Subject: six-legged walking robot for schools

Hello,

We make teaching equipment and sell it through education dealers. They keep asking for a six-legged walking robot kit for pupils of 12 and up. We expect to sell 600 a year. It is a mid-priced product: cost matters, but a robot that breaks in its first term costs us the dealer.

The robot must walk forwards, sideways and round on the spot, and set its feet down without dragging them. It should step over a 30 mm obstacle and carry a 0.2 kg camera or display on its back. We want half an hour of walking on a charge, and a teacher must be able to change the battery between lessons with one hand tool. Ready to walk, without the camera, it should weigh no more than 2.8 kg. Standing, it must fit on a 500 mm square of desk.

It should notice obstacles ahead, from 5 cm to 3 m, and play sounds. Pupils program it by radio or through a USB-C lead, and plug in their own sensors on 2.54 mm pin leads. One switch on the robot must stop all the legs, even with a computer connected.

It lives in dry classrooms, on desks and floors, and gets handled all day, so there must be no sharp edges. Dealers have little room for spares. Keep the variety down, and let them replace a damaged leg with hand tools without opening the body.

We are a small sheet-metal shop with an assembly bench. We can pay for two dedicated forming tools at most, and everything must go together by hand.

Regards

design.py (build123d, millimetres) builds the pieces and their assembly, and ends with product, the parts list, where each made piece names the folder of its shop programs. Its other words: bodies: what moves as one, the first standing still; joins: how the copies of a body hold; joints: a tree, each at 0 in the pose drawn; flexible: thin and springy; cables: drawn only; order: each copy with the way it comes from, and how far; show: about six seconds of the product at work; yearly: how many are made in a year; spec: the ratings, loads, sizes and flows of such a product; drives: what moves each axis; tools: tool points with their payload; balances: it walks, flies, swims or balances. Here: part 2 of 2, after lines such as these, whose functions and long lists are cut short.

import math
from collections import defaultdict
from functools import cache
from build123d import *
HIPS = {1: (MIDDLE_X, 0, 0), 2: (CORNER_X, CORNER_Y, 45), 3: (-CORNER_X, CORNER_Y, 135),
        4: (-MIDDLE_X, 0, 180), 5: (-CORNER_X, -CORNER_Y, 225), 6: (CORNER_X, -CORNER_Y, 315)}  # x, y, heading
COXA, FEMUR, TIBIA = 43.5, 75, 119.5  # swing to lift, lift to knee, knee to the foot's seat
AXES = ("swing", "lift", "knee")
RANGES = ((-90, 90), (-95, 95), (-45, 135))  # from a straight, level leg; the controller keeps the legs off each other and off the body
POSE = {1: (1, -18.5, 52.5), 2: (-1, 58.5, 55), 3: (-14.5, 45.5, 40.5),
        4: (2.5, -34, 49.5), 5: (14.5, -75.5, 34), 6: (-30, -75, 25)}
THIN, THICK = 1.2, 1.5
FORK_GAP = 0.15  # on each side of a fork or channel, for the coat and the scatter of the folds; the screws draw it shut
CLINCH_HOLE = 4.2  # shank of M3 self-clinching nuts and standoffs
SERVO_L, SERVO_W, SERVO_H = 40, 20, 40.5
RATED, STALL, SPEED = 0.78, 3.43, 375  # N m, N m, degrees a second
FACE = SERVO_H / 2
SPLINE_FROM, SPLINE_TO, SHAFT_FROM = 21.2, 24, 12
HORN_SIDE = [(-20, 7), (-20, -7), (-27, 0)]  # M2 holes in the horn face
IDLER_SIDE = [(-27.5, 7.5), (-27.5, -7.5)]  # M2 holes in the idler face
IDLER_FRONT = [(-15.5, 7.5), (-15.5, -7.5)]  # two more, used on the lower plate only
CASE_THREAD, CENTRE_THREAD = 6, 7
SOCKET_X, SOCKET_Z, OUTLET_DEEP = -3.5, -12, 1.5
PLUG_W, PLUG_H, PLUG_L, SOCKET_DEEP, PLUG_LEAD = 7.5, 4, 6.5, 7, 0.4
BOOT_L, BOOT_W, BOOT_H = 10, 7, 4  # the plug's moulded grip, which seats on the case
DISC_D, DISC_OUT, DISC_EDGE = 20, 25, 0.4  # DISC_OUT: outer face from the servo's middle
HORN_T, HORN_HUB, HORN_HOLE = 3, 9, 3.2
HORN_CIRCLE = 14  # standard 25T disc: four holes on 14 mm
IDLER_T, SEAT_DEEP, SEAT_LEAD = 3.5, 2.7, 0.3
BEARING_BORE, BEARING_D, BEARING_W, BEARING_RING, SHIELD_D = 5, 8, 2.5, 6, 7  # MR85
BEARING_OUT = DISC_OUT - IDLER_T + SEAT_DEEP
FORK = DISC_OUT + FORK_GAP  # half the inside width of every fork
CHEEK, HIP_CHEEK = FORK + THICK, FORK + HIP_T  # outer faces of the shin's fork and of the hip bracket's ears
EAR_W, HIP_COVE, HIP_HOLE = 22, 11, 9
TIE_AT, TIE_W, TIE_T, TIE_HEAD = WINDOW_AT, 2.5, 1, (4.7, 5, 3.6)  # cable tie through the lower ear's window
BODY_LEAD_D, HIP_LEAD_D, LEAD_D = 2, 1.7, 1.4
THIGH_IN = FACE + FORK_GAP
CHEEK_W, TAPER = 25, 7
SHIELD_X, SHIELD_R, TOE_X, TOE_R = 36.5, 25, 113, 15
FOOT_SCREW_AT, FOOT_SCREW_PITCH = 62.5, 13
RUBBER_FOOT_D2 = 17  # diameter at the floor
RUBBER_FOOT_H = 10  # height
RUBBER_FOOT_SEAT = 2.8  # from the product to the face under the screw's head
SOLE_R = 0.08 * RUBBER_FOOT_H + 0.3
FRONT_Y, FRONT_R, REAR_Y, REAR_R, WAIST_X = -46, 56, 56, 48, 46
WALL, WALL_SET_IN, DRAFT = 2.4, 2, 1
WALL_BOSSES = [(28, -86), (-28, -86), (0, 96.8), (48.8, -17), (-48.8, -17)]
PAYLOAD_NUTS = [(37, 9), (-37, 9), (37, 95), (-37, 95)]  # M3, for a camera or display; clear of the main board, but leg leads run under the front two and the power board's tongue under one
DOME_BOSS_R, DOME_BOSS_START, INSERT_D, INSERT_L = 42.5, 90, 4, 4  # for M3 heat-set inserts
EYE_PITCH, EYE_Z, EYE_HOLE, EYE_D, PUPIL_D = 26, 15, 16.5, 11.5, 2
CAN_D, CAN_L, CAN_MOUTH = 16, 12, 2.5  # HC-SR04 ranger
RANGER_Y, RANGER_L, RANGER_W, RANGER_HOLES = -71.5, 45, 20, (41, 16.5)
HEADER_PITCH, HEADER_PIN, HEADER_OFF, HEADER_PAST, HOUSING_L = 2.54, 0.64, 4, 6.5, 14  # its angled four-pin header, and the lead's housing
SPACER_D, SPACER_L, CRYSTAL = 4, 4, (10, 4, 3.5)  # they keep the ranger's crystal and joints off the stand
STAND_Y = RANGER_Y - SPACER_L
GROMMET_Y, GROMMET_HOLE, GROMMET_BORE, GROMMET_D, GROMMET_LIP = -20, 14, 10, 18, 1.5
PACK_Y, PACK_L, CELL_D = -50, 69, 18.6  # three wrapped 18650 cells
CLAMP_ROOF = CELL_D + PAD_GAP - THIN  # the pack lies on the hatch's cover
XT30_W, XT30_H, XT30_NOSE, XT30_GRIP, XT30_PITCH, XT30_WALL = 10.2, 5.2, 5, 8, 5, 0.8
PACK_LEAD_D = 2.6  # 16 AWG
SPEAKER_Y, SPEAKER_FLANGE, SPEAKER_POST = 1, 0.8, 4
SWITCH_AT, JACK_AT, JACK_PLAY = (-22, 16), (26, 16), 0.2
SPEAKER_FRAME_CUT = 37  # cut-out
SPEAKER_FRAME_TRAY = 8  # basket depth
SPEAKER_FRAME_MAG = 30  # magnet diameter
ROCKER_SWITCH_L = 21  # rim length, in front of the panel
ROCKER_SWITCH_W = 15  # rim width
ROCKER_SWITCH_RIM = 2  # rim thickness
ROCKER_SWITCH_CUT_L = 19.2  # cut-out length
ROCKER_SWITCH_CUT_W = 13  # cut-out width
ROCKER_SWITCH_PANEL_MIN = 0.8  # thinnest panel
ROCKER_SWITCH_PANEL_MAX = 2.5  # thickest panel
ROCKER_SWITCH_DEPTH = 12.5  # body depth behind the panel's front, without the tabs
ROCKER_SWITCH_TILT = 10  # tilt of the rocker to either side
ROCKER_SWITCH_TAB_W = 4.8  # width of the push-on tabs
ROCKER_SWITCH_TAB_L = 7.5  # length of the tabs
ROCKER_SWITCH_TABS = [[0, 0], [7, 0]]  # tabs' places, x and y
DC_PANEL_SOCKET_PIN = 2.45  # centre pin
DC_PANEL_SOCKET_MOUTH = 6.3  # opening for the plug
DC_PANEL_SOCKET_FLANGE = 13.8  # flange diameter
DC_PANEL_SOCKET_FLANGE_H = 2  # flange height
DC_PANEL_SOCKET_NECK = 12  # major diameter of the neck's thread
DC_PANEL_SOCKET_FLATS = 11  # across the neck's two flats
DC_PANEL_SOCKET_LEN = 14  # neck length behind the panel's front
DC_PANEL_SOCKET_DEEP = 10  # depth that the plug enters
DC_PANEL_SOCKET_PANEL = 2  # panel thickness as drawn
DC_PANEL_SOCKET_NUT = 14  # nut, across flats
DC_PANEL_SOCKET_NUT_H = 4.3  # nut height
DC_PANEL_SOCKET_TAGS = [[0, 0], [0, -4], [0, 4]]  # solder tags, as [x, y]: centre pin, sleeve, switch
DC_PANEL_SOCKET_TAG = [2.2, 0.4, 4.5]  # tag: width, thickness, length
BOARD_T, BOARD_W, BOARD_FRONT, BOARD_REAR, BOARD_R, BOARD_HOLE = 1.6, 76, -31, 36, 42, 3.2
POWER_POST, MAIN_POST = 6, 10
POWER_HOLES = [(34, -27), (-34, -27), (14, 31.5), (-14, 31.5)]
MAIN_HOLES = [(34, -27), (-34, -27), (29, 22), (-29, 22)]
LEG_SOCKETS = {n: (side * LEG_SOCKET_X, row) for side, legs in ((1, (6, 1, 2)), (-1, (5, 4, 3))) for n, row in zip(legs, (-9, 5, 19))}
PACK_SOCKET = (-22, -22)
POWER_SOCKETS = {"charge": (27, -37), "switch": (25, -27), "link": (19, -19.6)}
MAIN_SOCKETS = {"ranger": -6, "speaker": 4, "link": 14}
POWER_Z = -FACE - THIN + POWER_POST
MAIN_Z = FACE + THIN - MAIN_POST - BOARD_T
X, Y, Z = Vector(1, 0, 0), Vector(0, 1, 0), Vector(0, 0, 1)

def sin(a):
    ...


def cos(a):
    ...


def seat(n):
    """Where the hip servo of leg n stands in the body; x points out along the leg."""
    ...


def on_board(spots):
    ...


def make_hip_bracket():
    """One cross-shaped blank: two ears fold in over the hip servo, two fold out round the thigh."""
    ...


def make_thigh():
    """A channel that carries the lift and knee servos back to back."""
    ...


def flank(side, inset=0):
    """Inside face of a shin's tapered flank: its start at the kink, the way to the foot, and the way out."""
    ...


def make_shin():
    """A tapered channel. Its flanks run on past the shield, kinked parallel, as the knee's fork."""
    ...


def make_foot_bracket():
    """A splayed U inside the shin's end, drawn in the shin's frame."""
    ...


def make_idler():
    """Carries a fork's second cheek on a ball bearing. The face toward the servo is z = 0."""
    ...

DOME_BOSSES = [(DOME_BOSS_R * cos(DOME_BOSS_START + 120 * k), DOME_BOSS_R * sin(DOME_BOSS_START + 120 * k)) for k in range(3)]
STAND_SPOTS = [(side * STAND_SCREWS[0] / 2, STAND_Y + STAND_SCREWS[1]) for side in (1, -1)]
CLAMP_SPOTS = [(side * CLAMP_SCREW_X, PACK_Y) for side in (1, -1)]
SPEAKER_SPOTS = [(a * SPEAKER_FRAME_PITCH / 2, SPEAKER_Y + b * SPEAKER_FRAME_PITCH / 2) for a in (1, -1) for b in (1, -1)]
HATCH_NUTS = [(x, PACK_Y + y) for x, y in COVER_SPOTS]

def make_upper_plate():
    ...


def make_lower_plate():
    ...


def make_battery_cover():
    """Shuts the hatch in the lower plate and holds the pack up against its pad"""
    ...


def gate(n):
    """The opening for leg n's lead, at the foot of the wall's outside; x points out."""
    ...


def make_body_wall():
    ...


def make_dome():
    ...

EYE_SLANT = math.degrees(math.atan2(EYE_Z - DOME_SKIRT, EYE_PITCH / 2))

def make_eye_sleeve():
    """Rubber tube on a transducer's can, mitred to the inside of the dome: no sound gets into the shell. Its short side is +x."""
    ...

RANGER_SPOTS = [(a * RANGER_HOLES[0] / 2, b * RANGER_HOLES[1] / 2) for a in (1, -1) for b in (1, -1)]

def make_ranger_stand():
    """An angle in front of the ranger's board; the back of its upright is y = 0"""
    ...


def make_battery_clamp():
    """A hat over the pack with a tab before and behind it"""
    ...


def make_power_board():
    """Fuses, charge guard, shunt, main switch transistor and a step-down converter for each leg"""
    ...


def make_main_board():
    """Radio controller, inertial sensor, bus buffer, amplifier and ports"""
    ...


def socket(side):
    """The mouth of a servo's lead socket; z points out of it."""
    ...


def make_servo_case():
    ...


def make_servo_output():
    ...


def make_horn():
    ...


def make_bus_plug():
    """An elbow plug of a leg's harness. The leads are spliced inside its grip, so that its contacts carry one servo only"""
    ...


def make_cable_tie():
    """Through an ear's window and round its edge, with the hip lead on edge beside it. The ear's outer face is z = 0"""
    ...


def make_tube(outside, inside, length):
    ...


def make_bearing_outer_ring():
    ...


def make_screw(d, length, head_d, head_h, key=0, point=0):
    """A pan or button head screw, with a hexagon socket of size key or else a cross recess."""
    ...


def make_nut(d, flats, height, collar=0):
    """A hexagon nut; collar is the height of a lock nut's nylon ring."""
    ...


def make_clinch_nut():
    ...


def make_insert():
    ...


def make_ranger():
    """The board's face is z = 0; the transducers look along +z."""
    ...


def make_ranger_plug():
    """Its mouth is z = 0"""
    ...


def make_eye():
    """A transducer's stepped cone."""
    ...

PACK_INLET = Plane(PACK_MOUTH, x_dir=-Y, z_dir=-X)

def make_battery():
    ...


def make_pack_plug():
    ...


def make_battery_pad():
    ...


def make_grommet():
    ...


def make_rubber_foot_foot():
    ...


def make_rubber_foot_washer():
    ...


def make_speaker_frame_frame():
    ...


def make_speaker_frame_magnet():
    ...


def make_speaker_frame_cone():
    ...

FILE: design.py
def make_speaker_frame_terminals():
    inner = SPEAKER_FRAME_MAG / 2 - 0.9
    long = min(SPEAKER_FRAME_CUT / 2 - 0.8, SPEAKER_FRAME_MAG / 2 + 8) - inner  # so that the tags pass the cut-out
    with BuildPart() as terminals:
        with Locations((0, -inner, -SPEAKER_FRAME_TRAY)):
            Box(10, 2.8, 1, align=(Align.CENTER, Align.MAX, Align.MAX))  # fibre board under the bowl's floor
        with Locations((-3, -inner, -SPEAKER_FRAME_TRAY - 1), (3, -inner, -SPEAKER_FRAME_TRAY - 1)):
            Box(2.4, long, 0.5, align=(Align.CENTER, Align.MAX, Align.MAX))
    return terminals.part


def make_rocker_switch_housing():
    with BuildPart() as housing:
        with Locations((0, 0, ROCKER_SWITCH_RIM / 2)):
            Box(ROCKER_SWITCH_L, ROCKER_SWITCH_W, ROCKER_SWITCH_RIM)
        fillet(housing.edges().filter_by(Axis.Z), 1)
        chamfer(housing.faces().sort_by(Axis.Z)[-1].edges(), 0.5)
        with Locations((0, 0, -ROCKER_SWITCH_DEPTH / 2)):
            Box(ROCKER_SWITCH_CUT_L - 0.3, ROCKER_SWITCH_CUT_W - 0.3, ROCKER_SWITCH_DEPTH)
        with BuildSketch(Plane.XZ):  # snap wedges at both ends; their slopes take every panel thickness
            end = ROCKER_SWITCH_CUT_L / 2 - 0.2
            Polygon((end, -ROCKER_SWITCH_PANEL_MIN), (end + 0.75, -ROCKER_SWITCH_PANEL_MAX - 0.4), (end, -ROCKER_SWITCH_DEPTH * 0.65), align=None)
            mirror(about=Plane.YZ)
        extrude(amount=ROCKER_SWITCH_CUT_W * 0.22, both=True)
        with Locations((0, 0, -2.5 - ROCKER_SWITCH_L / 10)):  # well for the rocker
            Box(ROCKER_SWITCH_CUT_L - 2.3, ROCKER_SWITCH_CUT_W - 1.7, ROCKER_SWITCH_L, align=(Align.CENTER, Align.CENTER, Align.MIN), mode=Mode.SUBTRACT)
        with Locations(Location((0, 0, ROCKER_SWITCH_RIM / 2), (90, 0, 0))):
            Cylinder(0.65, ROCKER_SWITCH_CUT_W - 0.8, mode=Mode.SUBTRACT)  # the rocker's pivots snap in here
        with Locations(*[(x, y, -ROCKER_SWITCH_DEPTH - ROCKER_SWITCH_TAB_L / 2) for x, y in ROCKER_SWITCH_TABS]):
            Box(0.8, ROCKER_SWITCH_TAB_W, ROCKER_SWITCH_TAB_L)
        with Locations(*[Location((x, y, -ROCKER_SWITCH_DEPTH - ROCKER_SWITCH_TAB_L * 0.6), (0, 90, 0)) for x, y in ROCKER_SWITCH_TABS]):
            Cylinder(ROCKER_SWITCH_TAB_W / 7, 2, mode=Mode.SUBTRACT)
    return housing.part


def make_rocker_switch_rocker():
    r, slope = ROCKER_SWITCH_CUT_L / 2 - 1.3, math.tan(math.radians(ROCKER_SWITCH_TILT))
    top = ROCKER_SWITCH_RIM / 2 + 0.3  # height of the V's bottom above the pivot
    with BuildPart() as level:
        with BuildSketch(Plane.XZ):
            Circle(r)
            Polygon((0, top), (r, top + r * slope), (r, -2), (-r, -2), (-r, top + r * slope), align=None, mode=Mode.INTERSECT)
        extrude(amount=ROCKER_SWITCH_CUT_W / 2 - 1, both=True)
        with Locations(Location((0, 0, 0), (90, 0, 0))):
            Cylinder(0.6, ROCKER_SWITCH_CUT_W - 0.9)
        with BuildSketch(Plane(Location((0.55 * r, 0, top + 0.55 * r * slope), (0, -ROCKER_SWITCH_TILT, 0)))):
            Rectangle(r * 0.4, 0.6)  # I: on
        extrude(amount=-0.2, mode=Mode.SUBTRACT)
        with BuildSketch(Plane(Location((-0.55 * r, 0, top + 0.55 * r * slope), (0, ROCKER_SWITCH_TILT, 0)))):
            Circle(r * 0.2)  # O: off
            Circle(r * 0.2 - 0.5, mode=Mode.SUBTRACT)
        extrude(amount=-0.2, mode=Mode.SUBTRACT)
    with BuildPart() as rocker:  # drawn off, its O end pressed
        with Locations(Location((0, 0, ROCKER_SWITCH_RIM / 2), (0, -ROCKER_SWITCH_TILT, 0))):
            add(level.part)
    return rocker.part


def make_dc_panel_socket_body():
    with BuildPart() as body:
        Cylinder(DC_PANEL_SOCKET_NECK / 2, DC_PANEL_SOCKET_LEN, align=(Align.CENTER, Align.CENTER, Align.MAX))
        Box(DC_PANEL_SOCKET_NECK, DC_PANEL_SOCKET_FLATS, 2 * DC_PANEL_SOCKET_LEN, mode=Mode.INTERSECT)  # two flats keep it from turning
        Cylinder(DC_PANEL_SOCKET_FLANGE / 2, DC_PANEL_SOCKET_FLANGE_H, align=(Align.CENTER, Align.CENTER, Align.MIN))
        chamfer(body.edges().group_by(Axis.Z)[-1], 0.5)
        with Locations((0, 0, DC_PANEL_SOCKET_FLANGE_H)):
            Cylinder(DC_PANEL_SOCKET_MOUTH / 2, DC_PANEL_SOCKET_DEEP, align=(Align.CENTER, Align.CENTER, Align.MAX), mode=Mode.SUBTRACT)
    return body.part


def make_dc_panel_socket_metal():
    wide, thick, long = DC_PANEL_SOCKET_TAG
    with BuildPart() as metal:
        with Locations((0, 0, DC_PANEL_SOCKET_FLANGE_H - DC_PANEL_SOCKET_DEEP)):
            Cylinder(DC_PANEL_SOCKET_PIN / 2, DC_PANEL_SOCKET_DEEP - 1, align=(Align.CENTER, Align.CENTER, Align.MIN))
        fillet(metal.edges().group_by(Axis.Z)[-1], 0.3 * DC_PANEL_SOCKET_PIN)
        for x, y in DC_PANEL_SOCKET_TAGS:
            with Locations((x, y, -DC_PANEL_SOCKET_LEN - long / 2)):
                Box(wide, thick, long)
            with Locations(Location((x, y, -DC_PANEL_SOCKET_LEN - 0.65 * long), (90, 0, 0))):
                Cylinder(0.28 * wide, 2, mode=Mode.SUBTRACT)  # wire eye
    return metal.part


def make_dc_panel_socket_nut():
    with BuildPart() as nut:
        with BuildSketch(Plane.XY.offset(-DC_PANEL_SOCKET_PANEL)):
            RegularPolygon(DC_PANEL_SOCKET_NUT / 2, 6, major_radius=False, rotation=30)
            Circle(DC_PANEL_SOCKET_NECK / 2 + 0.02, mode=Mode.SUBTRACT)
        extrude(amount=-DC_PANEL_SOCKET_NUT_H)
    return nut.part


# ---------------------------------------------------------------- where each copy sits, and when it goes in

def sole_depth(n):
    """How far the lowest point of leg n, its sole or the toe of its shield, lies under the body's middle."""
    _, lift, knee = POSE[n]
    down, over = sin(knee - lift), -cos(knee - lift)
    sole = (TIBIA + RUBBER_FOOT_H - SOLE_R) * down + (RUBBER_FOOT_D2 / 2 - SOLE_R) * abs(over) + SOLE_R
    return max(sole, (TOE_X + TOE_R) * down + (CHEEK_W / 2 + 2 * THICK) * over) - FEMUR * sin(lift)


BODY_Z = max(map(sole_depth, HIPS))
BODY = Pos(0, 0, BODY_Z)
FLIP, ACROSS = Rot(180, 0, 0), Rot(90, 0, 0)  # ACROSS lays a servo's horn to the leg's -y side
places, bodies, order, joins, joints, drives, cables = defaultdict(list), defaultdict(list, body=[]), [], [], [], [], []
servos = {}


def links(n):
    """The frames of leg n's hip, thigh and shin."""
    swing, lift, knee = POSE[n]
    hip = BODY * seat(n) * Rot(0, 0, swing)
    thigh = hip * Pos(COXA, 0, 0) * Rot(0, -lift, 0)
    return hip, thigh, thigh * Pos(FEMUR, 0, 0) * Rot(0, knee, 0)


def point(frame, *at):
    return [round(v, 4) for v in (frame * Pos(*at)).position]


def way(frame, *along):
    return [round(v, 6) for v in ((frame * Pos(*along)).position - frame.position).normalized()]


def copy(piece, place, body="body"):
    places[piece].append(place)
    bodies[body].append(name := f"{piece}-{len(places[piece])}")
    return name


def step(names, frame, along=(0, 0, 1), travel=20):
    return {"put": names, "from": way(frame, *along), "travel": travel}


def fit(piece, spots, body="body", travel=12):
    """A step that brings one copy to each place, down that place's z axis."""
    return step([copy(piece, spot, body) for spot in spots], spots[0], travel=travel)


def group(name, steps):
    order.append({"group": name, "steps": steps})
    return [f"@{name}"]


def pressed(piece, spots, into, travel=15):
    """Clinch fasteners hold by the sheet that flows into their groove; they are drawn as plain shanks"""
    move = fit(piece, spots, travel=travel)
    joins.extend([name, into, "press"] for name in move["put"])
    return move


def servo(n, axis, case_at, horn_at, case_body, horn_body):
    """One joint's servo with its horn, idler and bearing, built aside; the idler's screw keeps these on."""
    name = f"{AXES[axis]} {n}"
    case, output, horn = copy("Servo case", case_at, case_body), copy("Servo output", horn_at, horn_body), copy("Horn", horn_at, horn_body)
    idler_at, ring_at = horn_at * FLIP * Pos(0, 0, DISC_OUT - IDLER_T), FLIP * Pos(0, 0, BEARING_OUT - BEARING_W)
    idler = copy("Idler", idler_at, horn_body)
    rings = [copy("Bearing outer ring", horn_at * ring_at, horn_body), copy("Bearing inner ring", case_at * ring_at, case_body)]
    joins.append([rings[0], idler, "press"])
    servos[n, axis] = {"case": case, "at": case_at, "body": case_body, "discs": (horn, idler)}
    on, moves = (case_body, horn_body) if axis != 1 else (horn_body, case_body)
    joints.append({"name": name, "type": "hinge", "on": on, "moves": moves, "at": point(case_at, 0, 0, 0),
                   "axis": way(case_at, 0, 0, -1 if axis == 2 else 1), "range": [end - POSE[n][axis] for end in RANGES[axis]]})
    drives.append({"joint": name, "by": [case, output], "rated": RATED, "peak": STALL, "speed": SPEED, "brake": False})
    bearing = group(f"idler of {name}", [{"put": [idler]}, step(rings, case_at, travel=6)])
    return group(f"servo of {name}", [{"put": [case, output]}, step([horn], horn_at, travel=6), step(bearing, idler_at, travel=6),
                                      fit("Idler screw", [horn_at * FLIP * Pos(0, 0, BEARING_OUT)], case_body)])


def pivot_screws(fork, unit, horn_at, horn_body, cheek=HIP_CHEEK):
    """The fork has sprung over the pilots of horn and idler; the horn's screw and four through each cheek follow."""
    joins.extend([fork, disc, "snap"] for disc in unit["discs"])
    ring = [Rot(0, 0, 90 * k) * Pos(HORN_CIRCLE / 2, 0, cheek) for k in range(4)]
    return [fit("Horn screw", [horn_at * Pos(0, 0, DISC_OUT)], horn_body),
            *[fit("Cheek screw", [horn_at * side * spot for spot in ring], horn_body, 8) for side in (Pos(), FLIP)]]


def rear(n):
    """The side of leg n, 1 or -1 along its y, that looks to the robot's rear; the harness runs there."""
    return math.copysign(1, HIPS[n][0])


def harness(n, bracket):
    """The harness passes no closed hole: it is plugged in from outside, and tied, when the leg hangs on the body."""
    steps = []
    for axis, side in enumerate((rear(n), 1, -1)):
        unit = servos[n, axis]
        steps.append(fit("Bus plug", [unit["at"] * socket(side).location], unit["body"]))
        joins.append([steps[-1]["put"][0], unit["case"], "press"])
    thigh = links(n)[1]  # the lift plug comes in from the side, and along the thigh into the hip's fork
    steps[1] = {"put": steps[1]["put"], "path": [[v * far for v in way(thigh, *along)] for along, far in ((-Z, SOCKET_DEEP), (X, SERVO_W), (Y, FORK))]}
    tie = copy("Cable tie", links(n)[0] * Pos(TIE_AT, 0, -HIP_CHEEK) * Rot(0, 0, 90 - 90 * rear(n)), f"hip {n}")
    joins.append([tie, bracket, "tie"])
    return [*steps, {"put": [tie], "in_place": "tied"}]


def case_screws(cases, spots, side, out, body="body"):
    return fit("Case screw", [case * side * Pos(x, y, out) for case in cases for x, y in spots], body)


def leg(n):
    """Builds leg n aside; gives the steps that hang it on its hip servo."""
    hip, thigh, shin = links(n)
    hip_body, thigh_body, shin_body = (f"{link} {n}" for link in ("hip", "thigh", "shin"))
    lift_horn, knee_horn = hip * Pos(COXA, 0, 0) * ACROSS, shin * ACROSS
    cases = [thigh * ACROSS * Rot(0, 0, 180), thigh * Pos(FEMUR, 0, 0) * ACROSS]
    pair = [servo(n, 1, cases[0], lift_horn, thigh_body, hip_body), servo(n, 2, cases[1], knee_horn, thigh_body, shin_body)]
    upper = group(f"upper leg {n}", [
        {"put": [copy("Thigh", thigh, thigh_body)]}, *[step(unit, thigh, (0, 0, -1), 30) for unit in pair],
        case_screws(cases, HORN_SIDE, Pos(), THIGH_IN + THIN, thigh_body), case_screws(cases, IDLER_SIDE, FLIP, THIGH_IN + THIN, thigh_body)])
    sole = shin * Pos(TIBIA, 0, 0) * Rot(0, 90, 0)
    foot = group(f"foot {n}", [
        {"put": [copy("Foot bracket", shin, shin_body)]}, step([copy(piece, sole * FLIP, shin_body) for piece in ("Foot", "Foot washer")], sole),
        fit("Foot screw", [sole * Pos(0, 0, RUBBER_FOOT_SEAT)], shin_body, 20), fit("Foot nut", [sole * FLIP * Pos(0, 0, THIN)], shin_body, 8)])
    channel, bracket = copy("Shin", shin, shin_body), copy("Hip bracket", hip, hip_body)
    steps = [{"put": [channel]}, step(foot, shin, (0, 0, -1), 30)]
    for start, run, out in map(flank, (1, -1)):
        spots = [shin * Plane(start, x_dir=run, z_dir=out).location * Pos(FOOT_SCREW_AT, side * FOOT_SCREW_PITCH / 2) for side in (1, -1)]
        steps += [fit("Shin screw", [spot * Pos(0, 0, THICK) for spot in spots], shin_body), fit("Shin nut", [spot * FLIP * Pos(0, 0, FORK_GAP + THIN) for spot in spots], shin_body, 6)]
    lower = group(f"lower leg {n}", steps)
    whole = group(f"leg {n}", [
        {"put": upper}, step(lower, shin, (1, 0, 0), 40), *pivot_screws(channel, servos[n, 2], knee_horn, shin_body, CHEEK),
        step([bracket], hip, (-1, 0, 0), 40), *pivot_screws(bracket, servos[n, 1], lift_horn, hip_body)])
    return [step(whole, hip, (1, 0, 0), 40), *pivot_screws(bracket, servos[n, 0], hip, hip_body), *harness(n, bracket)]


def spots_at(level, spots):
    return [level * Pos(x, y) for x, y in spots]


def flipped(level, spots):
    return [level * Pos(x, y) * FLIP for x, y in spots]


FLOOR, UNDER = BODY * Pos(0, 0, -FACE), BODY * Pos(0, 0, -FACE - THIN)
CEILING, DECK = BODY * Pos(0, 0, FACE), BODY * Pos(0, 0, FACE + THIN)
BAFFLE = UNDER * Pos(0, 0, SPEAKER_POST + SPEAKER_FLANGE)
SEATS = [BODY * seat(n) for n in HIPS]
RANGER_AT = DECK * Pos(0, RANGER_Y, EYE_Z) * ACROSS
PACK_AT = UNDER * Pos(0, PACK_Y)
RANGER_PLUG_AT = RANGER_AT * Pos(0, RANGER_W / 2, -BOARD_T - HEADER_OFF) * Rot(-90, 0, 0)
hip_servos = []
for n, at in zip(HIPS, SEATS):  # one at a time, each held until its four screws are in
    hip_servos += [step(servo(n, 0, at, links(n)[0], "body", f"hip {n}"), BODY, travel=50), case_screws([at], IDLER_SIDE + IDLER_FRONT, FLIP, FACE + THIN)]

battery, pack_plug = copy("Battery", PACK_AT), copy("Pack plug", PACK_AT * PACK_INLET.location)
joins.append([pack_plug, battery, "press"])
pack = group("pack", [{"put": [battery]}, step([pack_plug], BODY, (-1, 0, 0))])

clamp, pad = copy("Battery clamp", FLOOR * Pos(0, PACK_Y)), copy("Battery pad", FLOOR * Pos(0, PACK_Y, CLAMP_ROOF))
joins.append([pad, clamp, "glue"])
hat = group("clamp", [{"put": [clamp]}, pressed("Clinch nut", spots_at(FLOOR * Pos(0, 0, THIN), CLAMP_SPOTS), clamp, 5), step([pad], BODY, (0, 0, -1), 25)])

stand = copy("Ranger stand", DECK * Pos(0, STAND_Y))
ranger = [copy("Ranger", RANGER_AT), *[copy("Eye", RANGER_AT * Pos(side * EYE_PITCH / 2, 0, CAN_L - CAN_MOUTH)) for side in (1, -1)]]
sleeves = [copy("Eye sleeve", RANGER_AT * Pos(side * EYE_PITCH / 2, 0, SPACER_L + THIN) * Rot(0, 0, 90 - side * (90 - EYE_SLANT))) for side in (1, -1)]
ranger_plug = copy("Ranger plug", RANGER_PLUG_AT)
joins.extend([name, ranger[0], "press"] for name in (*sleeves, ranger_plug))
eyes = group("eyes", [
    {"put": [stand]}, pressed("Clinch nut", spots_at(DECK * Pos(0, 0, THIN), STAND_SPOTS), stand, 4),
    fit("Ranger screw", spots_at(RANGER_AT * Pos(0, 0, SPACER_L + THIN), RANGER_SPOTS), travel=20),
    step([copy("Ranger spacer", spot) for spot in spots_at(RANGER_AT, RANGER_SPOTS)], BODY, (0, 1, 0), 10), step(ranger, BODY, (0, 1, 0), 25),
    fit("Ranger nut", flipped(RANGER_AT * Pos(0, 0, -BOARD_T), RANGER_SPOTS), travel=6), step(sleeves, RANGER_AT), step([ranger_plug], BODY)])

dome = copy("Dome", DECK * Pos(0, FRONT_Y))
head = group("head", [{"put": [dome]}, pressed("Dome insert", flipped(DECK * Pos(0, FRONT_Y), DOME_BOSSES), dome, 6)])  # knurled and melted in

upper_plate, grommet = copy("Upper plate", CEILING), copy("Grommet", CEILING * Pos(0, GROMMET_Y))
switch = [copy("Switch housing", DECK * Pos(*SWITCH_AT)), copy("Switch rocker", DECK * Pos(*SWITCH_AT), "rocker")]
jack = [copy(piece, DECK * Pos(*JACK_AT)) for piece in ("Charge socket", "Socket contacts")]
jack_nut = copy("Socket nut", CEILING * Pos(*JACK_AT, DC_PANEL_SOCKET_PANEL))
joins.extend([[grommet, upper_plate, "snap"], [switch[0], upper_plate, "snap"]])
joints.append({"name": "main switch", "type": "hinge", "on": "body", "moves": "rocker", "at": point(DECK, *SWITCH_AT, ROCKER_SWITCH_RIM / 2),
               "axis": [0, 1, 0], "range": [0, 2 * ROCKER_SWITCH_TILT], "holds_by": switch})
top = group("top", [
    {"put": [upper_plate]}, pressed("Main standoff", flipped(DECK, on_board(MAIN_HOLES)), upper_plate) | {"from": [0, 0, 1]},
    pressed("Clinch nut", flipped(CEILING, PAYLOAD_NUTS), upper_plate),
    step([grommet], BODY), step(switch, BODY, travel=25), step(jack, BODY, travel=25), step([jack_nut], BODY, (0, 0, -1), 25),
    step(eyes, BODY), fit("Body screw", flipped(CEILING, STAND_SPOTS)),
    step(head, BODY, travel=40), fit("Body screw", flipped(CEILING * Pos(0, FRONT_Y), DOME_BOSSES)),
    step([copy("Main board", BODY * Pos(0, REAR_Y, MAIN_Z))], BODY, (0, 0, -1)), fit("Body screw", flipped(BODY * Pos(0, 0, MAIN_Z), on_board(MAIN_HOLES)))])

hanging = [move for n in HIPS for move in leg(n)]
lower_plate = copy("Lower plate", UNDER)
order += [
    {"put": [lower_plate]},
    pressed("Power standoff", spots_at(UNDER, on_board(POWER_HOLES)), lower_plate) | {"from": [0, 0, -1]},
    pressed("Speaker standoff", spots_at(UNDER, SPEAKER_SPOTS), lower_plate) | {"from": [0, 0, -1]},
    pressed("Clinch nut", spots_at(FLOOR, HATCH_NUTS), lower_plate),
    step([copy(f"Speaker {part}", BAFFLE * Pos(0, SPEAKER_Y) * FLIP) for part in ("frame", "magnet", "cone", "terminals")], BODY),
    fit("Speaker screw", spots_at(BAFFLE, SPEAKER_SPOTS), travel=25),
    fit("Power board", [BODY * Pos(0, REAR_Y, POWER_Z)]), fit("Body screw", spots_at(BODY * Pos(0, 0, POWER_Z + BOARD_T), on_board(POWER_HOLES))),
    step(hat, BODY, travel=30), fit("Body screw", flipped(UNDER, CLAMP_SPOTS)),
    fit("Body wall", [FLOOR], travel=45), fit("Tapping screw", flipped(UNDER, WALL_BOSSES), travel=15),
    *hip_servos,
    step(top, BODY, travel=40), case_screws(SEATS, HORN_SIDE, Pos(), FACE + THIN),
    *hanging,
    step(pack, BODY, (0, 0, -1), 30), step([copy("Battery cover", PACK_AT * Pos(0, 0, -THIN))], BODY, (0, 0, -1)),
    fit("Body screw", flipped(UNDER * Pos(0, 0, -THIN), HATCH_NUTS))]


def placed(piece, shape):
    return [place * shape for place in places[piece]]


if __name__ == "__main__":
    assembly = Compound(children=[
        *placed("Lower plate", make_lower_plate()),  # Lower plate
        *placed("Upper plate", make_upper_plate()),  # Upper plate
        *placed("Body wall", make_body_wall()),  # Body wall
        *placed("Dome", make_dome()),  # Dome
        *placed("Hip bracket", make_hip_bracket()),  # Hip bracket
        *placed("Thigh", make_thigh()),  # Thigh
        *placed("Shin", make_shin()),  # Shin
        *placed("Foot bracket", make_foot_bracket()),  # Foot bracket
        *placed("Idler", make_idler()),  # Idler
        *placed("Ranger stand", make_ranger_stand()),  # Ranger stand
        *placed("Battery clamp", make_battery_clamp()),  # Battery clamp
        *placed("Battery cover", make_battery_cover()),  # Battery cover
        *placed("Eye sleeve", make_eye_sleeve()),  # Eye sleeve
        *placed("Power board", make_power_board()),  # Power board
        *placed("Main board", make_main_board()),  # Main board
        *placed("Servo case", make_servo_case()),  # Servo case
        *placed("Servo output", make_servo_output()),  # Servo output
        *placed("Horn", make_horn()),  # Horn
        *placed("Bearing inner ring", make_tube(BEARING_RING, BEARING_BORE, BEARING_W)),  # Bearing inner ring
        *placed("Bearing outer ring", make_bearing_outer_ring()),  # Bearing outer ring
        *placed("Bus plug", make_bus_plug()),  # Bus plug
        *placed("Cable tie", make_cable_tie()),  # Cable tie
        *placed("Foot", make_rubber_foot_foot()),  # Foot
        *placed("Foot washer", make_rubber_foot_washer()),  # Foot washer
        *placed("Ranger", make_ranger()),  # Ranger
        *placed("Eye", make_eye()),  # Eye
        *placed("Ranger plug", make_ranger_plug()),  # Ranger plug
        *placed("Battery", make_battery()),  # Battery
        *placed("Pack plug", make_pack_plug()),  # Pack plug
        *placed("Battery pad", make_battery_pad()),  # Battery pad
        *placed("Speaker frame", make_speaker_frame_frame()),  # Speaker frame
        *placed("Speaker magnet", make_speaker_frame_magnet()),  # Speaker magnet
        *placed("Speaker cone", make_speaker_frame_cone()),  # Speaker cone
        *placed("Speaker terminals", make_speaker_frame_terminals()),  # Speaker terminals
        *placed("Grommet", make_grommet()),  # Grommet
        *placed("Switch housing", make_rocker_switch_housing()),  # Switch housing
        *placed("Switch rocker", make_rocker_switch_rocker()),  # Switch rocker
        *placed("Charge socket", make_dc_panel_socket_body()),  # Charge socket
        *placed("Socket contacts", make_dc_panel_socket_metal()),  # Socket contacts
        *placed("Socket nut", make_dc_panel_socket_nut()),  # Socket nut
        *placed("Cheek screw", make_screw(2, 5, 3.5, 1.3)),  # Cheek screw
        *placed("Case screw", make_screw(2, 6, 3.5, 1.3)),  # Case screw
        *placed("Horn screw", make_screw(3, 6, 5.7, 1.65, key=2)),  # Horn screw
        *placed("Idler screw", make_screw(3, 6, 5.6, 0.9)),  # Idler screw
        *placed("Shin screw", make_screw(3, 8, 5.7, 1.65, key=2)),  # Shin screw
        *placed("Shin nut", make_nut(3, 5.5, 2.4, 1.6)),  # Shin nut
        *placed("Foot screw", make_screw(4, 10, 8, 3.1)),  # Foot screw
        *placed("Foot nut", make_nut(4, 7, 3.2, 1.8)),  # Foot nut
        *placed("Body screw", make_screw(3, 6, 5.6, 2.4)),  # Body screw
        *placed("Speaker screw", make_screw(3, 4, 5.6, 2.4)),  # Speaker screw
        *placed("Tapping screw", make_screw(2.9, 9.5, 5.5, 2.4, point=2.3)),  # Tapping screw
        *placed("Ranger screw", make_screw(2, 10, 3.5, 1.3)),  # Ranger screw
        *placed("Ranger spacer", make_tube(SPACER_D, 2.2, SPACER_L)),  # Ranger spacer
        *placed("Ranger nut", make_nut(2, 4, 1.6)),  # Ranger nut
        *placed("Clinch nut", make_clinch_nut()),  # Clinch nut
        *placed("Dome insert", make_insert()),  # Dome insert
        *placed("Main standoff", make_tube(CLINCH_HOLE, 3, MAIN_POST)),  # Main standoff
        *placed("Power standoff", make_tube(CLINCH_HOLE, 3, POWER_POST)),  # Power standoff
        *placed("Speaker standoff", make_tube(CLINCH_HOLE, 3, SPEAKER_POST)),  # Speaker standoff
    ])


# ---------------------------------------------------------------- wiring

# Supply rails
#   pack, 11.1 V (12.6 V full), 13 A: battery lead with an XT30 at each end. On the power board it feeds the drives through a 15 A fuse,
#       a shunt and a 2 milliohm transistor (0.4 W at 12 A), and the logic through a 1.5 A resettable fuse of its own
#   charge, 12.6 V, 2 A, from the robot's plug-in constant-current, constant-voltage charger: charge lead to a guard on the power board, which shuts
#       out more than 13 V; behind it a diode, which blocks the wrong polarity and leaves the socket's pin dead, and a 2.6 A resettable fuse
#   logic, 11.1 V, 1.5 A: through the rocker's own contacts (switch lead), then the link lead to the main board. Switched off, the rocker
#       stops the drives in two separate ways: the transistor opens, and the converters lose their enable line.
#       A low-leakage diode on the main board and a pull-down on the power board keep this rail at 0 V while USB feeds the controller
#   six leg rails, 7 V, 15 A each, which is three stalled servos: a synchronous converter a leg, which limits at 19 A; drivers and angle sensors are
#       in the servos. A leg's harness has plus, ground and the bus: an MR30 elbow plug (15 A), the body lead (18 AWG, 15 A) to the swing servo,
#       the hip lead (20 AWG, 10 A, in a braided sleeve) to the lift servo, the thigh lead (22 AWG, 5 A) to the knee servo.
#       It is plugged into the board and laid over the lower plate's edge before the wall is set down
#   5 V, 2 A and 3.3 V, 0.8 A: on the main board; they serve controller, inertial sensor, ports, ranger (ranger lead) and the 3 W amplifier (speaker lead)
# The controller reads the shunt through the link lead, and shares 15 A among the 18 servos by their torque limits: with the logic, that is 13 A from
#   a flat pack. It gives a lift or swing servo no more than 1.7 N m, a third of what the hip bracket bears, and walks with the feet within 57 mm of the lift axes,
#   where the servos stay within their rating. That takes 6.5 A (2.9 unloaded, 2.3 for the weight, 1.3 to push): 50 W, half an hour on a charge
# The plugs at the boards and the leads' sleeves are not drawn
BEND, SWING_LOOP, LIFT_LOOP = 6.5, 15, 19  # radii of the leg leads' bends, and of their loops about the hip's two axes
ALONGSIDE = SERVO_W / 2 + BOOT_H / 2  # from a servo's middle to the leads at its plug
POWER_TOP, MAIN_TOP = POWER_Z + BOARD_T, MAIN_Z + BOARD_T

ELBOW_Z = POWER_TOP + 15  # a lead leaves its mated MR30 sideways, 6 under the main board's screws


def via(body, frame, *spots):
    """Points of a lead on one body, each as place and heading in that frame."""
    return [[body, point(frame, *at), way(frame, *heading)] for at, heading in spots]


def lead(*through, d=LEAD_D, finish="black plastic"):
    cables.append({"d": d, "finish": finish, "through": [spot for part in through for spot in part]})


def body_lead(n):
    """From the power board, along the wall and out through its gate, to the swing servo."""
    y, s = HIPS[n][1], rear(n)
    px, py = on_board([LEG_SOCKETS[n]])[0]
    rise = [((px, py, POWER_TOP), (0, 0, 1)), ((px, py, ELBOW_Z - 8), (0, 0, 1))]
    if y < 0:
        inside = [((s * 34.5, py - 7, ELBOW_Z), (s * 0.2, -1, 0)), ((s * 36, 10, 3), (s * 0.1, -1, 0.1)), ((s * 42, -26, 11), (0, -1, 0)), ((s * 42, -52, 2), (-s * 0.1, -1, -0.6)),
                  ((s * 37, -69, SOCKET_Z + 2), (-s * 0.2, -1, -0.3))]
    elif y == 0:
        inside = [((s * 37, py - 7, ELBOW_Z), (s * 0.4, -1, 0)), ((s * 39.3, 30, -6), (0, -1, -0.4)), ((s * 39.3, 11, SOCKET_Z + 1), (0, -1, -0.1)), ((s * 46.5, 2.5, SOCKET_Z), (s, 0, 0))]
    else:
        inside = [((s * 23, py + 3, ELBOW_Z), (-s, 0.8, 0)), ((s * 18.5, py + 12, -6), (0, 0.7, -1))]
    out = (1, -s * 0.5, 0) if y == 0 else (1, 0, 0)
    lead(via("body", BODY, *rise, *inside), via("body", BODY * gate(n), ((-WALL / 2, 0, SOCKET_Z), out)),
         via("body", BODY * seat(n), ((-28, s * ALONGSIDE, SOCKET_Z), (1, 0, 0)), ((SOCKET_X - BOOT_L / 2, s * ALONGSIDE, SOCKET_Z), (1, 0, 0))), d=BODY_LEAD_D)


def bight(body, joint, legs, radius, height):
    """The tip of a loop round a joint's z axis, halfway between the loop's two legs."""
    a, b = (Vector(*point(joint.inverse(), *at)[:2]) for _, at, _ in legs)
    return via(body, joint, (tuple((a + b).normalized() * radius + Z * height), tuple(b - a)))


def hip_lead(n):
    """From the swing servo, past the tie on the lower ear and through the open cove beside it, to the lift servo.
    A loop on each side of the tie pays out over that joint's whole range."""
    (hip, thigh, _), s = links(n), rear(n)
    tied, low = s * (EAR_W + HIP_LEAD_D) / 2, 1.5 * HIP_LEAD_D - HIP_CHEEK
    rising = via("body", BODY * seat(n), ((SOCKET_X, s * ALONGSIDE, SOCKET_Z + BOOT_W / 2), (-0.2, 0, 1)), ((SOCKET_X - 2, s * ALONGSIDE, 0), (0, 0, 1)))
    falling = via(f"hip {n}", hip, ((TIE_AT, s * ALONGSIDE, 0), (0, 0, -1)), ((TIE_AT - BEND, s * (ALONGSIDE + 2), low + BEND), (0, 0, -1)))
    passing = via(f"hip {n}", hip, ((TIE_AT, tied, low), (1, 0, 0)), ((COXA / 2 + THICK, tied, low), (1, 0, 0)), ((COXA / 2 + THICK + BEND, tied - s * BEND, low), (0, -s, 0)))
    ending = via(f"thigh {n}", thigh, ((-SOCKET_X, -SOCKET_Z - s * BOOT_W / 2, -ALONGSIDE), (0, s, 0)))
    lead(rising, bight("body", BODY * seat(n), (rising[-1], falling[0]), SWING_LOOP, SWING_LOOP / 2), falling, passing,
         bight(f"hip {n}", hip * Pos(COXA, 0, 0) * ACROSS, (passing[-1], ending[0]), LIFT_LOOP, s * LIFT_LOOP + SOCKET_Z / 2), ending, d=HIP_LEAD_D)


def thigh_lead(n):
    """From the lift servo to the knee servo, along the thigh's open underside."""
    start = BOOT_L / 2 - SOCKET_X
    lead(via(f"thigh {n}", links(n)[1], *[((x, -SOCKET_Z, -z), (1, 0, 0)) for x, z in ((start, ALONGSIDE), (FEMUR / 2, SERVO_W / 2 + LEAD_D), (FEMUR - start, ALONGSIDE))]))


for n in HIPS:
    body_lead(n)
    hip_lead(n)
    thigh_lead(n)


def to_power(name, pin=0):
    x, y = on_board([POWER_SOCKETS[name]])[0]
    return via("body", BODY, ((x + pin, y, POWER_TOP + 9), (0, 0, -1)), ((x + pin, y, POWER_TOP), (0, 0, -1)))


def to_main(name, pin=0):
    x, y = MAIN_SOCKETS[name] + pin, REAR_Y + BOARD_FRONT
    return via("body", BODY, ((x, y - 3, MAIN_TOP + 2.5), (0, 1, 0)), ((x, y + 6, MAIN_TOP + 0.7), (0, 1, -0.3)))


def from_main(name, pin=0):
    return [[body, at, [-v for v in heading]] for body, at, heading in to_main(name, pin)[::-1]]


def service_loop(y, out, back):
    """A bight toward the front, so that the top lifts off with its leads plugged. out and back: x and z of its two runs."""
    across = (back[0] - out[0], 0, back[1] - out[1])
    tip = ((out[0] + back[0]) / 2, y - math.dist(out, back) / 2, (out[1] + back[1]) / 2)
    return via("body", BODY, ((out[0], 4, out[1]), (0, -1, 0)), ((out[0], y, out[1]), (0, -1, 0)), (tip, across), ((back[0], y, back[1]), (0, 1, 0)), ((back[0], 10, back[1]), (0, 1, 0)))


pack_x, pack_y = on_board([PACK_SOCKET])[0]
for core, (s, finish) in enumerate(((1, "red plastic"), (-1, "black plastic"))):
    pole = s * XT30_PITCH / 2
    lead(via("body", PACK_AT * PACK_INLET.location, *[((-pole, 0, z), (0, 0, 1)) for z in (-XT30_NOSE, XT30_GRIP)]),
         via("body", BODY, ((-42 + 1.5 * s, -19 + s, 2), (0, 1, 0)), ((-36.5 + 1.5 * s, -5 - s, -3 + 1.5 * s), (0.9, 0.8, -0.7)),
             ((pack_x + pole, pack_y - 22, POWER_TOP + 2.6), (0, 1, 0)), ((pack_x + pole, pack_y, POWER_TOP + 1.3), (0, 1, -0.2))),
         d=PACK_LEAD_D, finish=finish)  # battery lead; it follows the pack out of the hatch
    lead(via("body", DECK * Pos(*JACK_AT), ((*DC_PANEL_SOCKET_TAGS[core], -DC_PANEL_SOCKET_LEN - DC_PANEL_SOCKET_TAG[2]), (0, 0, -1))),
         service_loop(-14, (28 + s, -4), (20 + s, 4.5)), to_power("charge", 1.25 * s), finish=finish)  # charge lead
    lead(via("body", DECK * Pos(*SWITCH_AT), ((*ROCKER_SWITCH_TABS[core], -ROCKER_SWITCH_DEPTH - ROCKER_SWITCH_TAB_L), (0, 0, -1))),
         service_loop(-11, (-20.5 - 2 * s, -5), (-10 - s, 5)), via("body", BODY, ((0, 32 + s, 4), (1, 0.1, -0.1)), ((15, 32 + s, 1.5), (1, -0.2, -0.1))), to_power("switch", s), finish=finish)  # switch lead
    lead(from_main("speaker", s), service_loop(-28, (5 + s, 16.5), (4 + s, 5.5)),
         via("body", BAFFLE, ((3 * s, SPEAKER_Y + 17.2, SPEAKER_FRAME_TRAY + 1.5), (0, 0, -1))), finish=finish)  # speaker lead
lead(from_main("link"), service_loop(-28, (14, 16.5), (15, 5.5)), via("body", BODY, ((17, 28, 6.5), (0.2, 1, 0))), to_power("link"), finish="grey plastic")  # link lead
lead(via("body", RANGER_PLUG_AT, ((0, 0, HOUSING_L), (0, 0, 1)), ((0, BEND, HOUSING_L + BEND), (0, 1, 0))), via("body", DECK, ((0, GROMMET_Y, 0), (0, 0.3, -1)), ((-3, GROMMET_Y + 11, -8), (-0.2, 1, 0))),
     to_main("ranger"), finish="grey plastic")  # ranger lead


STRIDE, STEP_LIFT, SPLAY = 22, 45, 25  # degrees
STAND_LIFT = -math.degrees(math.asin((BODY_Z - TIBIA - RUBBER_FOOT_H) / FEMUR))


def stance(raised=(), ahead=()):
    """All 18 joints, with the shins upright: the legs in raised are off the floor, those in ahead swung forward and the others back."""
    move = {}
    for n, (x, y, _) in HIPS.items():
        forward = -math.copysign(1, x)
        swing = forward * (SPLAY * (y > 0) - SPLAY * (y < 0) + (0 if not ahead else STRIDE if n in ahead else -STRIDE))
        lift = STAND_LIFT + STEP_LIFT * (n in raised)
        move |= {f"{axis} {n}": round(angle - drawn, 1) for axis, angle, drawn in zip(AXES, (swing, lift, 90 + lift), POSE[n])}
    return move


ODD, EVEN = (1, 3, 5), (2, 4, 6)
gait = [stance(ODD), stance((), ODD), stance(EVEN), stance((), EVEN)]
show = [{"move": {"main switch": 2 * ROCKER_SWITCH_TILT}, "seconds": 0.2}, {"move": stance(), "seconds": 1.2}, *[{"move": move, "seconds": 0.4} for move in 2 * gait],
        {"move": stance(), "seconds": 0.4}, {"move": dict.fromkeys(stance(), 0), "seconds": 1.2}]


def tapped(d, pitch, spots, z0, z1):
    return [{"male": False, "d": d, "pitch": pitch, "from": [x, y, z0], "to": [x, y, z1]} for x, y in spots]


def sheet(folder):
    return {"folder": folder, "material": "aluminium 5052-H32", "finish": "#f1eeec paint"}


def small_screw(length, grams):
    return {"bought": f"pan head screw JIS B1111 M2x{length}, with locking patch", "material": "stainless steel 304", "finish": "stainless steel", "grams": grams,
            "threads": [{"male": True, "d": 2, "pitch": 0.4, "from": [0, 0, 0], "to": [0, 0, -length]}]}


HORN_SPOTS = [(HORN_CIRCLE / 2 * cos(90 * k), HORN_CIRCLE / 2 * sin(90 * k)) for k in range(4)]
SERVO = "serial bus servo 40 x 20 x 40.5, metal gears with clutch, 300 deg, 3.43 N m, 6 to 8.4 V, 5 A stalled"
BEARING = "ball bearing MR85ZZ 5 x 8 x 2.5"
RANGER = "ultrasonic ranger HC-SR04, 5 V 15 mA"
SWITCH = "rectangular rocker switch 21 x 15, cut-out 19.2 x 13, 1-pole, 10 A"
FOOT = "rubber foot 20 x 10, screw hole M4, 9 kg"
SPEAKER = "full-range loudspeaker 40 x 40 x 18, 4 ohm, 3 W"
JACK = "DC barrel socket, panel 5.5 x 2.5, M12, 24 V 5 A"

product = {
    "name": "Hexapod robot",
    "yearly": 600,
    "pieces": {
        "Lower plate": sheet("lower_plate"),
        "Upper plate": sheet("upper_plate"),
        "Hip bracket": sheet("hip_bracket"),
        "Thigh": sheet("thigh"),
        "Shin": sheet("shin"),
        "Foot bracket": sheet("foot_bracket"),
        "Ranger stand": sheet("ranger_stand") | {"finish": "aluminium"},
        "Battery clamp": sheet("battery_clamp") | {"finish": "aluminium"},
        "Battery cover": sheet("battery_cover"),
        "Eye sleeve": {"folder": "eye_sleeve", "material": "rubber EPDM", "finish": "black rubber"},
        "Body wall": {"folder": "body_wall", "material": "ABS", "finish": "#f1eeec plastic"},
        "Dome": {"folder": "dome", "material": "ABS", "finish": "black plastic"},
        "Idler": {"folder": "idler", "material": "aluminium 6061-T6", "finish": "aluminium", "threads": tapped(2, 0.4, HORN_SPOTS, IDLER_T, 0)},
        "Power board": {"folder": "power_board", "material": "FR4", "finish": "green plastic"},
        "Main board": {"folder": "main_board", "material": "FR4", "finish": "green plastic"},
        "Servo case": {"bought": SERVO, "material": "PA66 and aluminium", "finish": "#242424 plastic", "grams": 64.8,
                       "threads": tapped(2, 0.4, HORN_SIDE, FACE, FACE - CASE_THREAD) + tapped(2, 0.4, IDLER_SIDE + IDLER_FRONT, -FACE, CASE_THREAD - FACE)
                       + tapped(3, 0.5, [(0, 0)], 0.1 - BEARING_OUT, CENTRE_THREAD - BEARING_OUT)},
        "Servo output": {"bought": SERVO, "material": "steel", "finish": "steel", "grams": 2, "threads": tapped(3, 0.5, [(0, 0)], SPLINE_TO, SPLINE_TO - CENTRE_THREAD)},
        "Horn": {"bought": "servo disc horn 25T, 20 mm, with pilot, four M2 on 14", "material": "aluminium", "finish": "aluminium", "grams": 2.4,
                 "threads": tapped(2, 0.4, HORN_SPOTS, DISC_OUT, DISC_OUT - HORN_T)},
        "Bearing inner ring": {"bought": BEARING, "material": "bearing steel", "finish": "steel", "grams": 0.15},
        "Bearing outer ring": {"bought": BEARING, "material": "bearing steel", "finish": "steel", "grams": 0.25},
        "Bus plug": {"bought": "keyed three-way elbow plug of a servo bus harness, 5 A, with moulded grip", "material": "PA66", "finish": "black plastic", "grams": 0.8},
        "Cable tie": {"bought": "cable tie 2.5 x 100, nylon, 80 N", "material": "PA66", "finish": "white plastic", "grams": 0.2, "flexible": True},
        "Foot": {"bought": FOOT, "material": "rubber", "finish": "black rubber", "grams": 2.79},
        "Foot washer": {"bought": FOOT, "material": "zinc steel", "finish": "zinc steel", "grams": 0.58},
        "Ranger": {"bought": RANGER, "material": "FR4 and aluminium", "finish": "black plastic", "grams": 8.5},
        "Eye": {"bought": RANGER, "material": "aluminium", "finish": "#e6b422 paint", "grams": 0.1},
        "Ranger plug": {"bought": "four-way crimp housing, 2.54 mm pitch, of the ranger lead", "material": "PA66", "finish": "black plastic", "grams": 0.5},
        "Battery": {"bought": "Li-ion battery pack 3S 18650, 11.1 V 2600 mAh 13 A, with balancing protection board and its own thermistor, XT30 socket",
                    "material": "lithium-ion cells", "finish": "blue plastic", "grams": 155},
        "Pack plug": {"bought": "XT30 plug of the battery lead, 15 A", "material": "PA66", "finish": "yellow plastic", "grams": 1},
        "Battery pad": {"bought": "self-adhesive foam pad 50 x 20 x 6", "material": "foam", "finish": "black foam", "grams": 0.3},
        "Speaker frame": {"bought": SPEAKER, "material": "zinc steel", "finish": "zinc steel", "grams": 27},
        "Speaker magnet": {"bought": SPEAKER, "material": "hard ferrite", "finish": "black ferrite", "grams": 16},
        "Speaker cone": {"bought": SPEAKER, "material": "paper", "finish": "black paper", "grams": 0.8, "flexible": True},
        "Speaker terminals": {"bought": SPEAKER, "material": "tinned brass on fibre board", "finish": "tin", "grams": 0.38},
        "Grommet": {"bought": "rubber grommet for a 14 mm hole, 14 x 10, 1.2 mm panel", "material": "rubber", "finish": "black rubber", "grams": 0.7},
        "Switch housing": {"bought": SWITCH, "material": "PA66", "finish": "black plastic", "grams": 3},
        "Switch rocker": {"bought": SWITCH, "material": "PA66", "finish": "black plastic", "grams": 1},
        "Charge socket": {"bought": JACK, "material": "PA6-GF30", "finish": "black plastic", "grams": 2.01, "threads": [{"male": True, "d": 12, "pitch": 1, "from": [0, 0, -14], "to": [0, 0, 0]}]},
        "Socket contacts": {"bought": JACK, "material": "brass, nickel-plated", "finish": "nickel", "grams": 0.55},
        "Socket nut": {"bought": JACK, "material": "brass, nickel-plated", "finish": "nickel", "grams": 2.07, "threads": tapped(12, 1, [(0, 0)], -6.3, -2)},
        "Cheek screw": small_screw(5, 0.18),
        "Case screw": small_screw(6, 0.2),
        # Horn, body and speaker screws come with a locking patch, which their standard names leave out
        "Horn screw": {"bought": "ISO7380 M3x6", "finish": "blackened steel"},
        "Idler screw": {"bought": "wafer head screw M3x6, head 5.6 x 0.9, with locking patch", "material": "steel", "finish": "zinc steel", "grams": 0.45,
                        "threads": [{"male": True, "d": 3, "pitch": 0.5, "from": [0, 0, 0], "to": [0, 0, -6]}]},
        "Shin screw": {"bought": "ISO7380 M3x8", "finish": "blackened steel"},
        "Shin nut": {"bought": "ISO10511 M3"},
        "Foot screw": {"bought": "ISO7045 M4x10"},
        "Foot nut": {"bought": "ISO10511 M4"},
        "Body screw": {"bought": "ISO7045 M3x6"},
        "Speaker screw": {"bought": "ISO7045 M3x4"},
        "Tapping screw": {"bought": "TAPPING 2.9x9.5"},
        "Ranger screw": small_screw(10, 0.28),
        "Ranger spacer": {"bought": "nylon spacer for M2, 4 x 2.2 x 4", "material": "PA66", "finish": "white plastic", "grams": 0.04},
        "Ranger nut": {"bought": "ISO4032 M2"},
        "Clinch nut": {"bought": "CLINCH M3"},
        "Dome insert": {"bought": f"INSERT M3x{INSERT_L}"},
        "Main standoff": {"bought": f"STANDOFF M3x{MAIN_POST}"},
        "Power standoff": {"bought": f"STANDOFF M3x{POWER_POST}"},
        "Speaker standoff": {"bought": f"STANDOFF M3x{SPEAKER_POST}"},
    },
    "bodies": dict(bodies),
    "joins": joins,
    "joints": sorted(joints, key=lambda joint: (joint["name"][-1], joint["name"][0] != "s", joint["name"][0] != "l")),
    "drives": drives,
    "tools": [{"on": upper_plate, "at": point(DECK, 0, REAR_Y, 0), "payload_kg": 0.2}],
    "balances": True,
    "cables": cables,
    "order": order,
    "show": show,
    "spec": {"grams": 2600, "volts": 11.1, "watts": 50, "run_hours": 0.5,
             "loads": [*[{"joint": f"{axis} 1", "newton_metres": RATED} for axis in AXES],
                       {"on": "Foot-1", "newtons": 13.7, "way": [0, 0, 1], "at": point(links(1)[2], TIBIA + RUBBER_FOOT_H, 0, 0)}]},  # half of weight and payload, on a tripod's lone leg
}
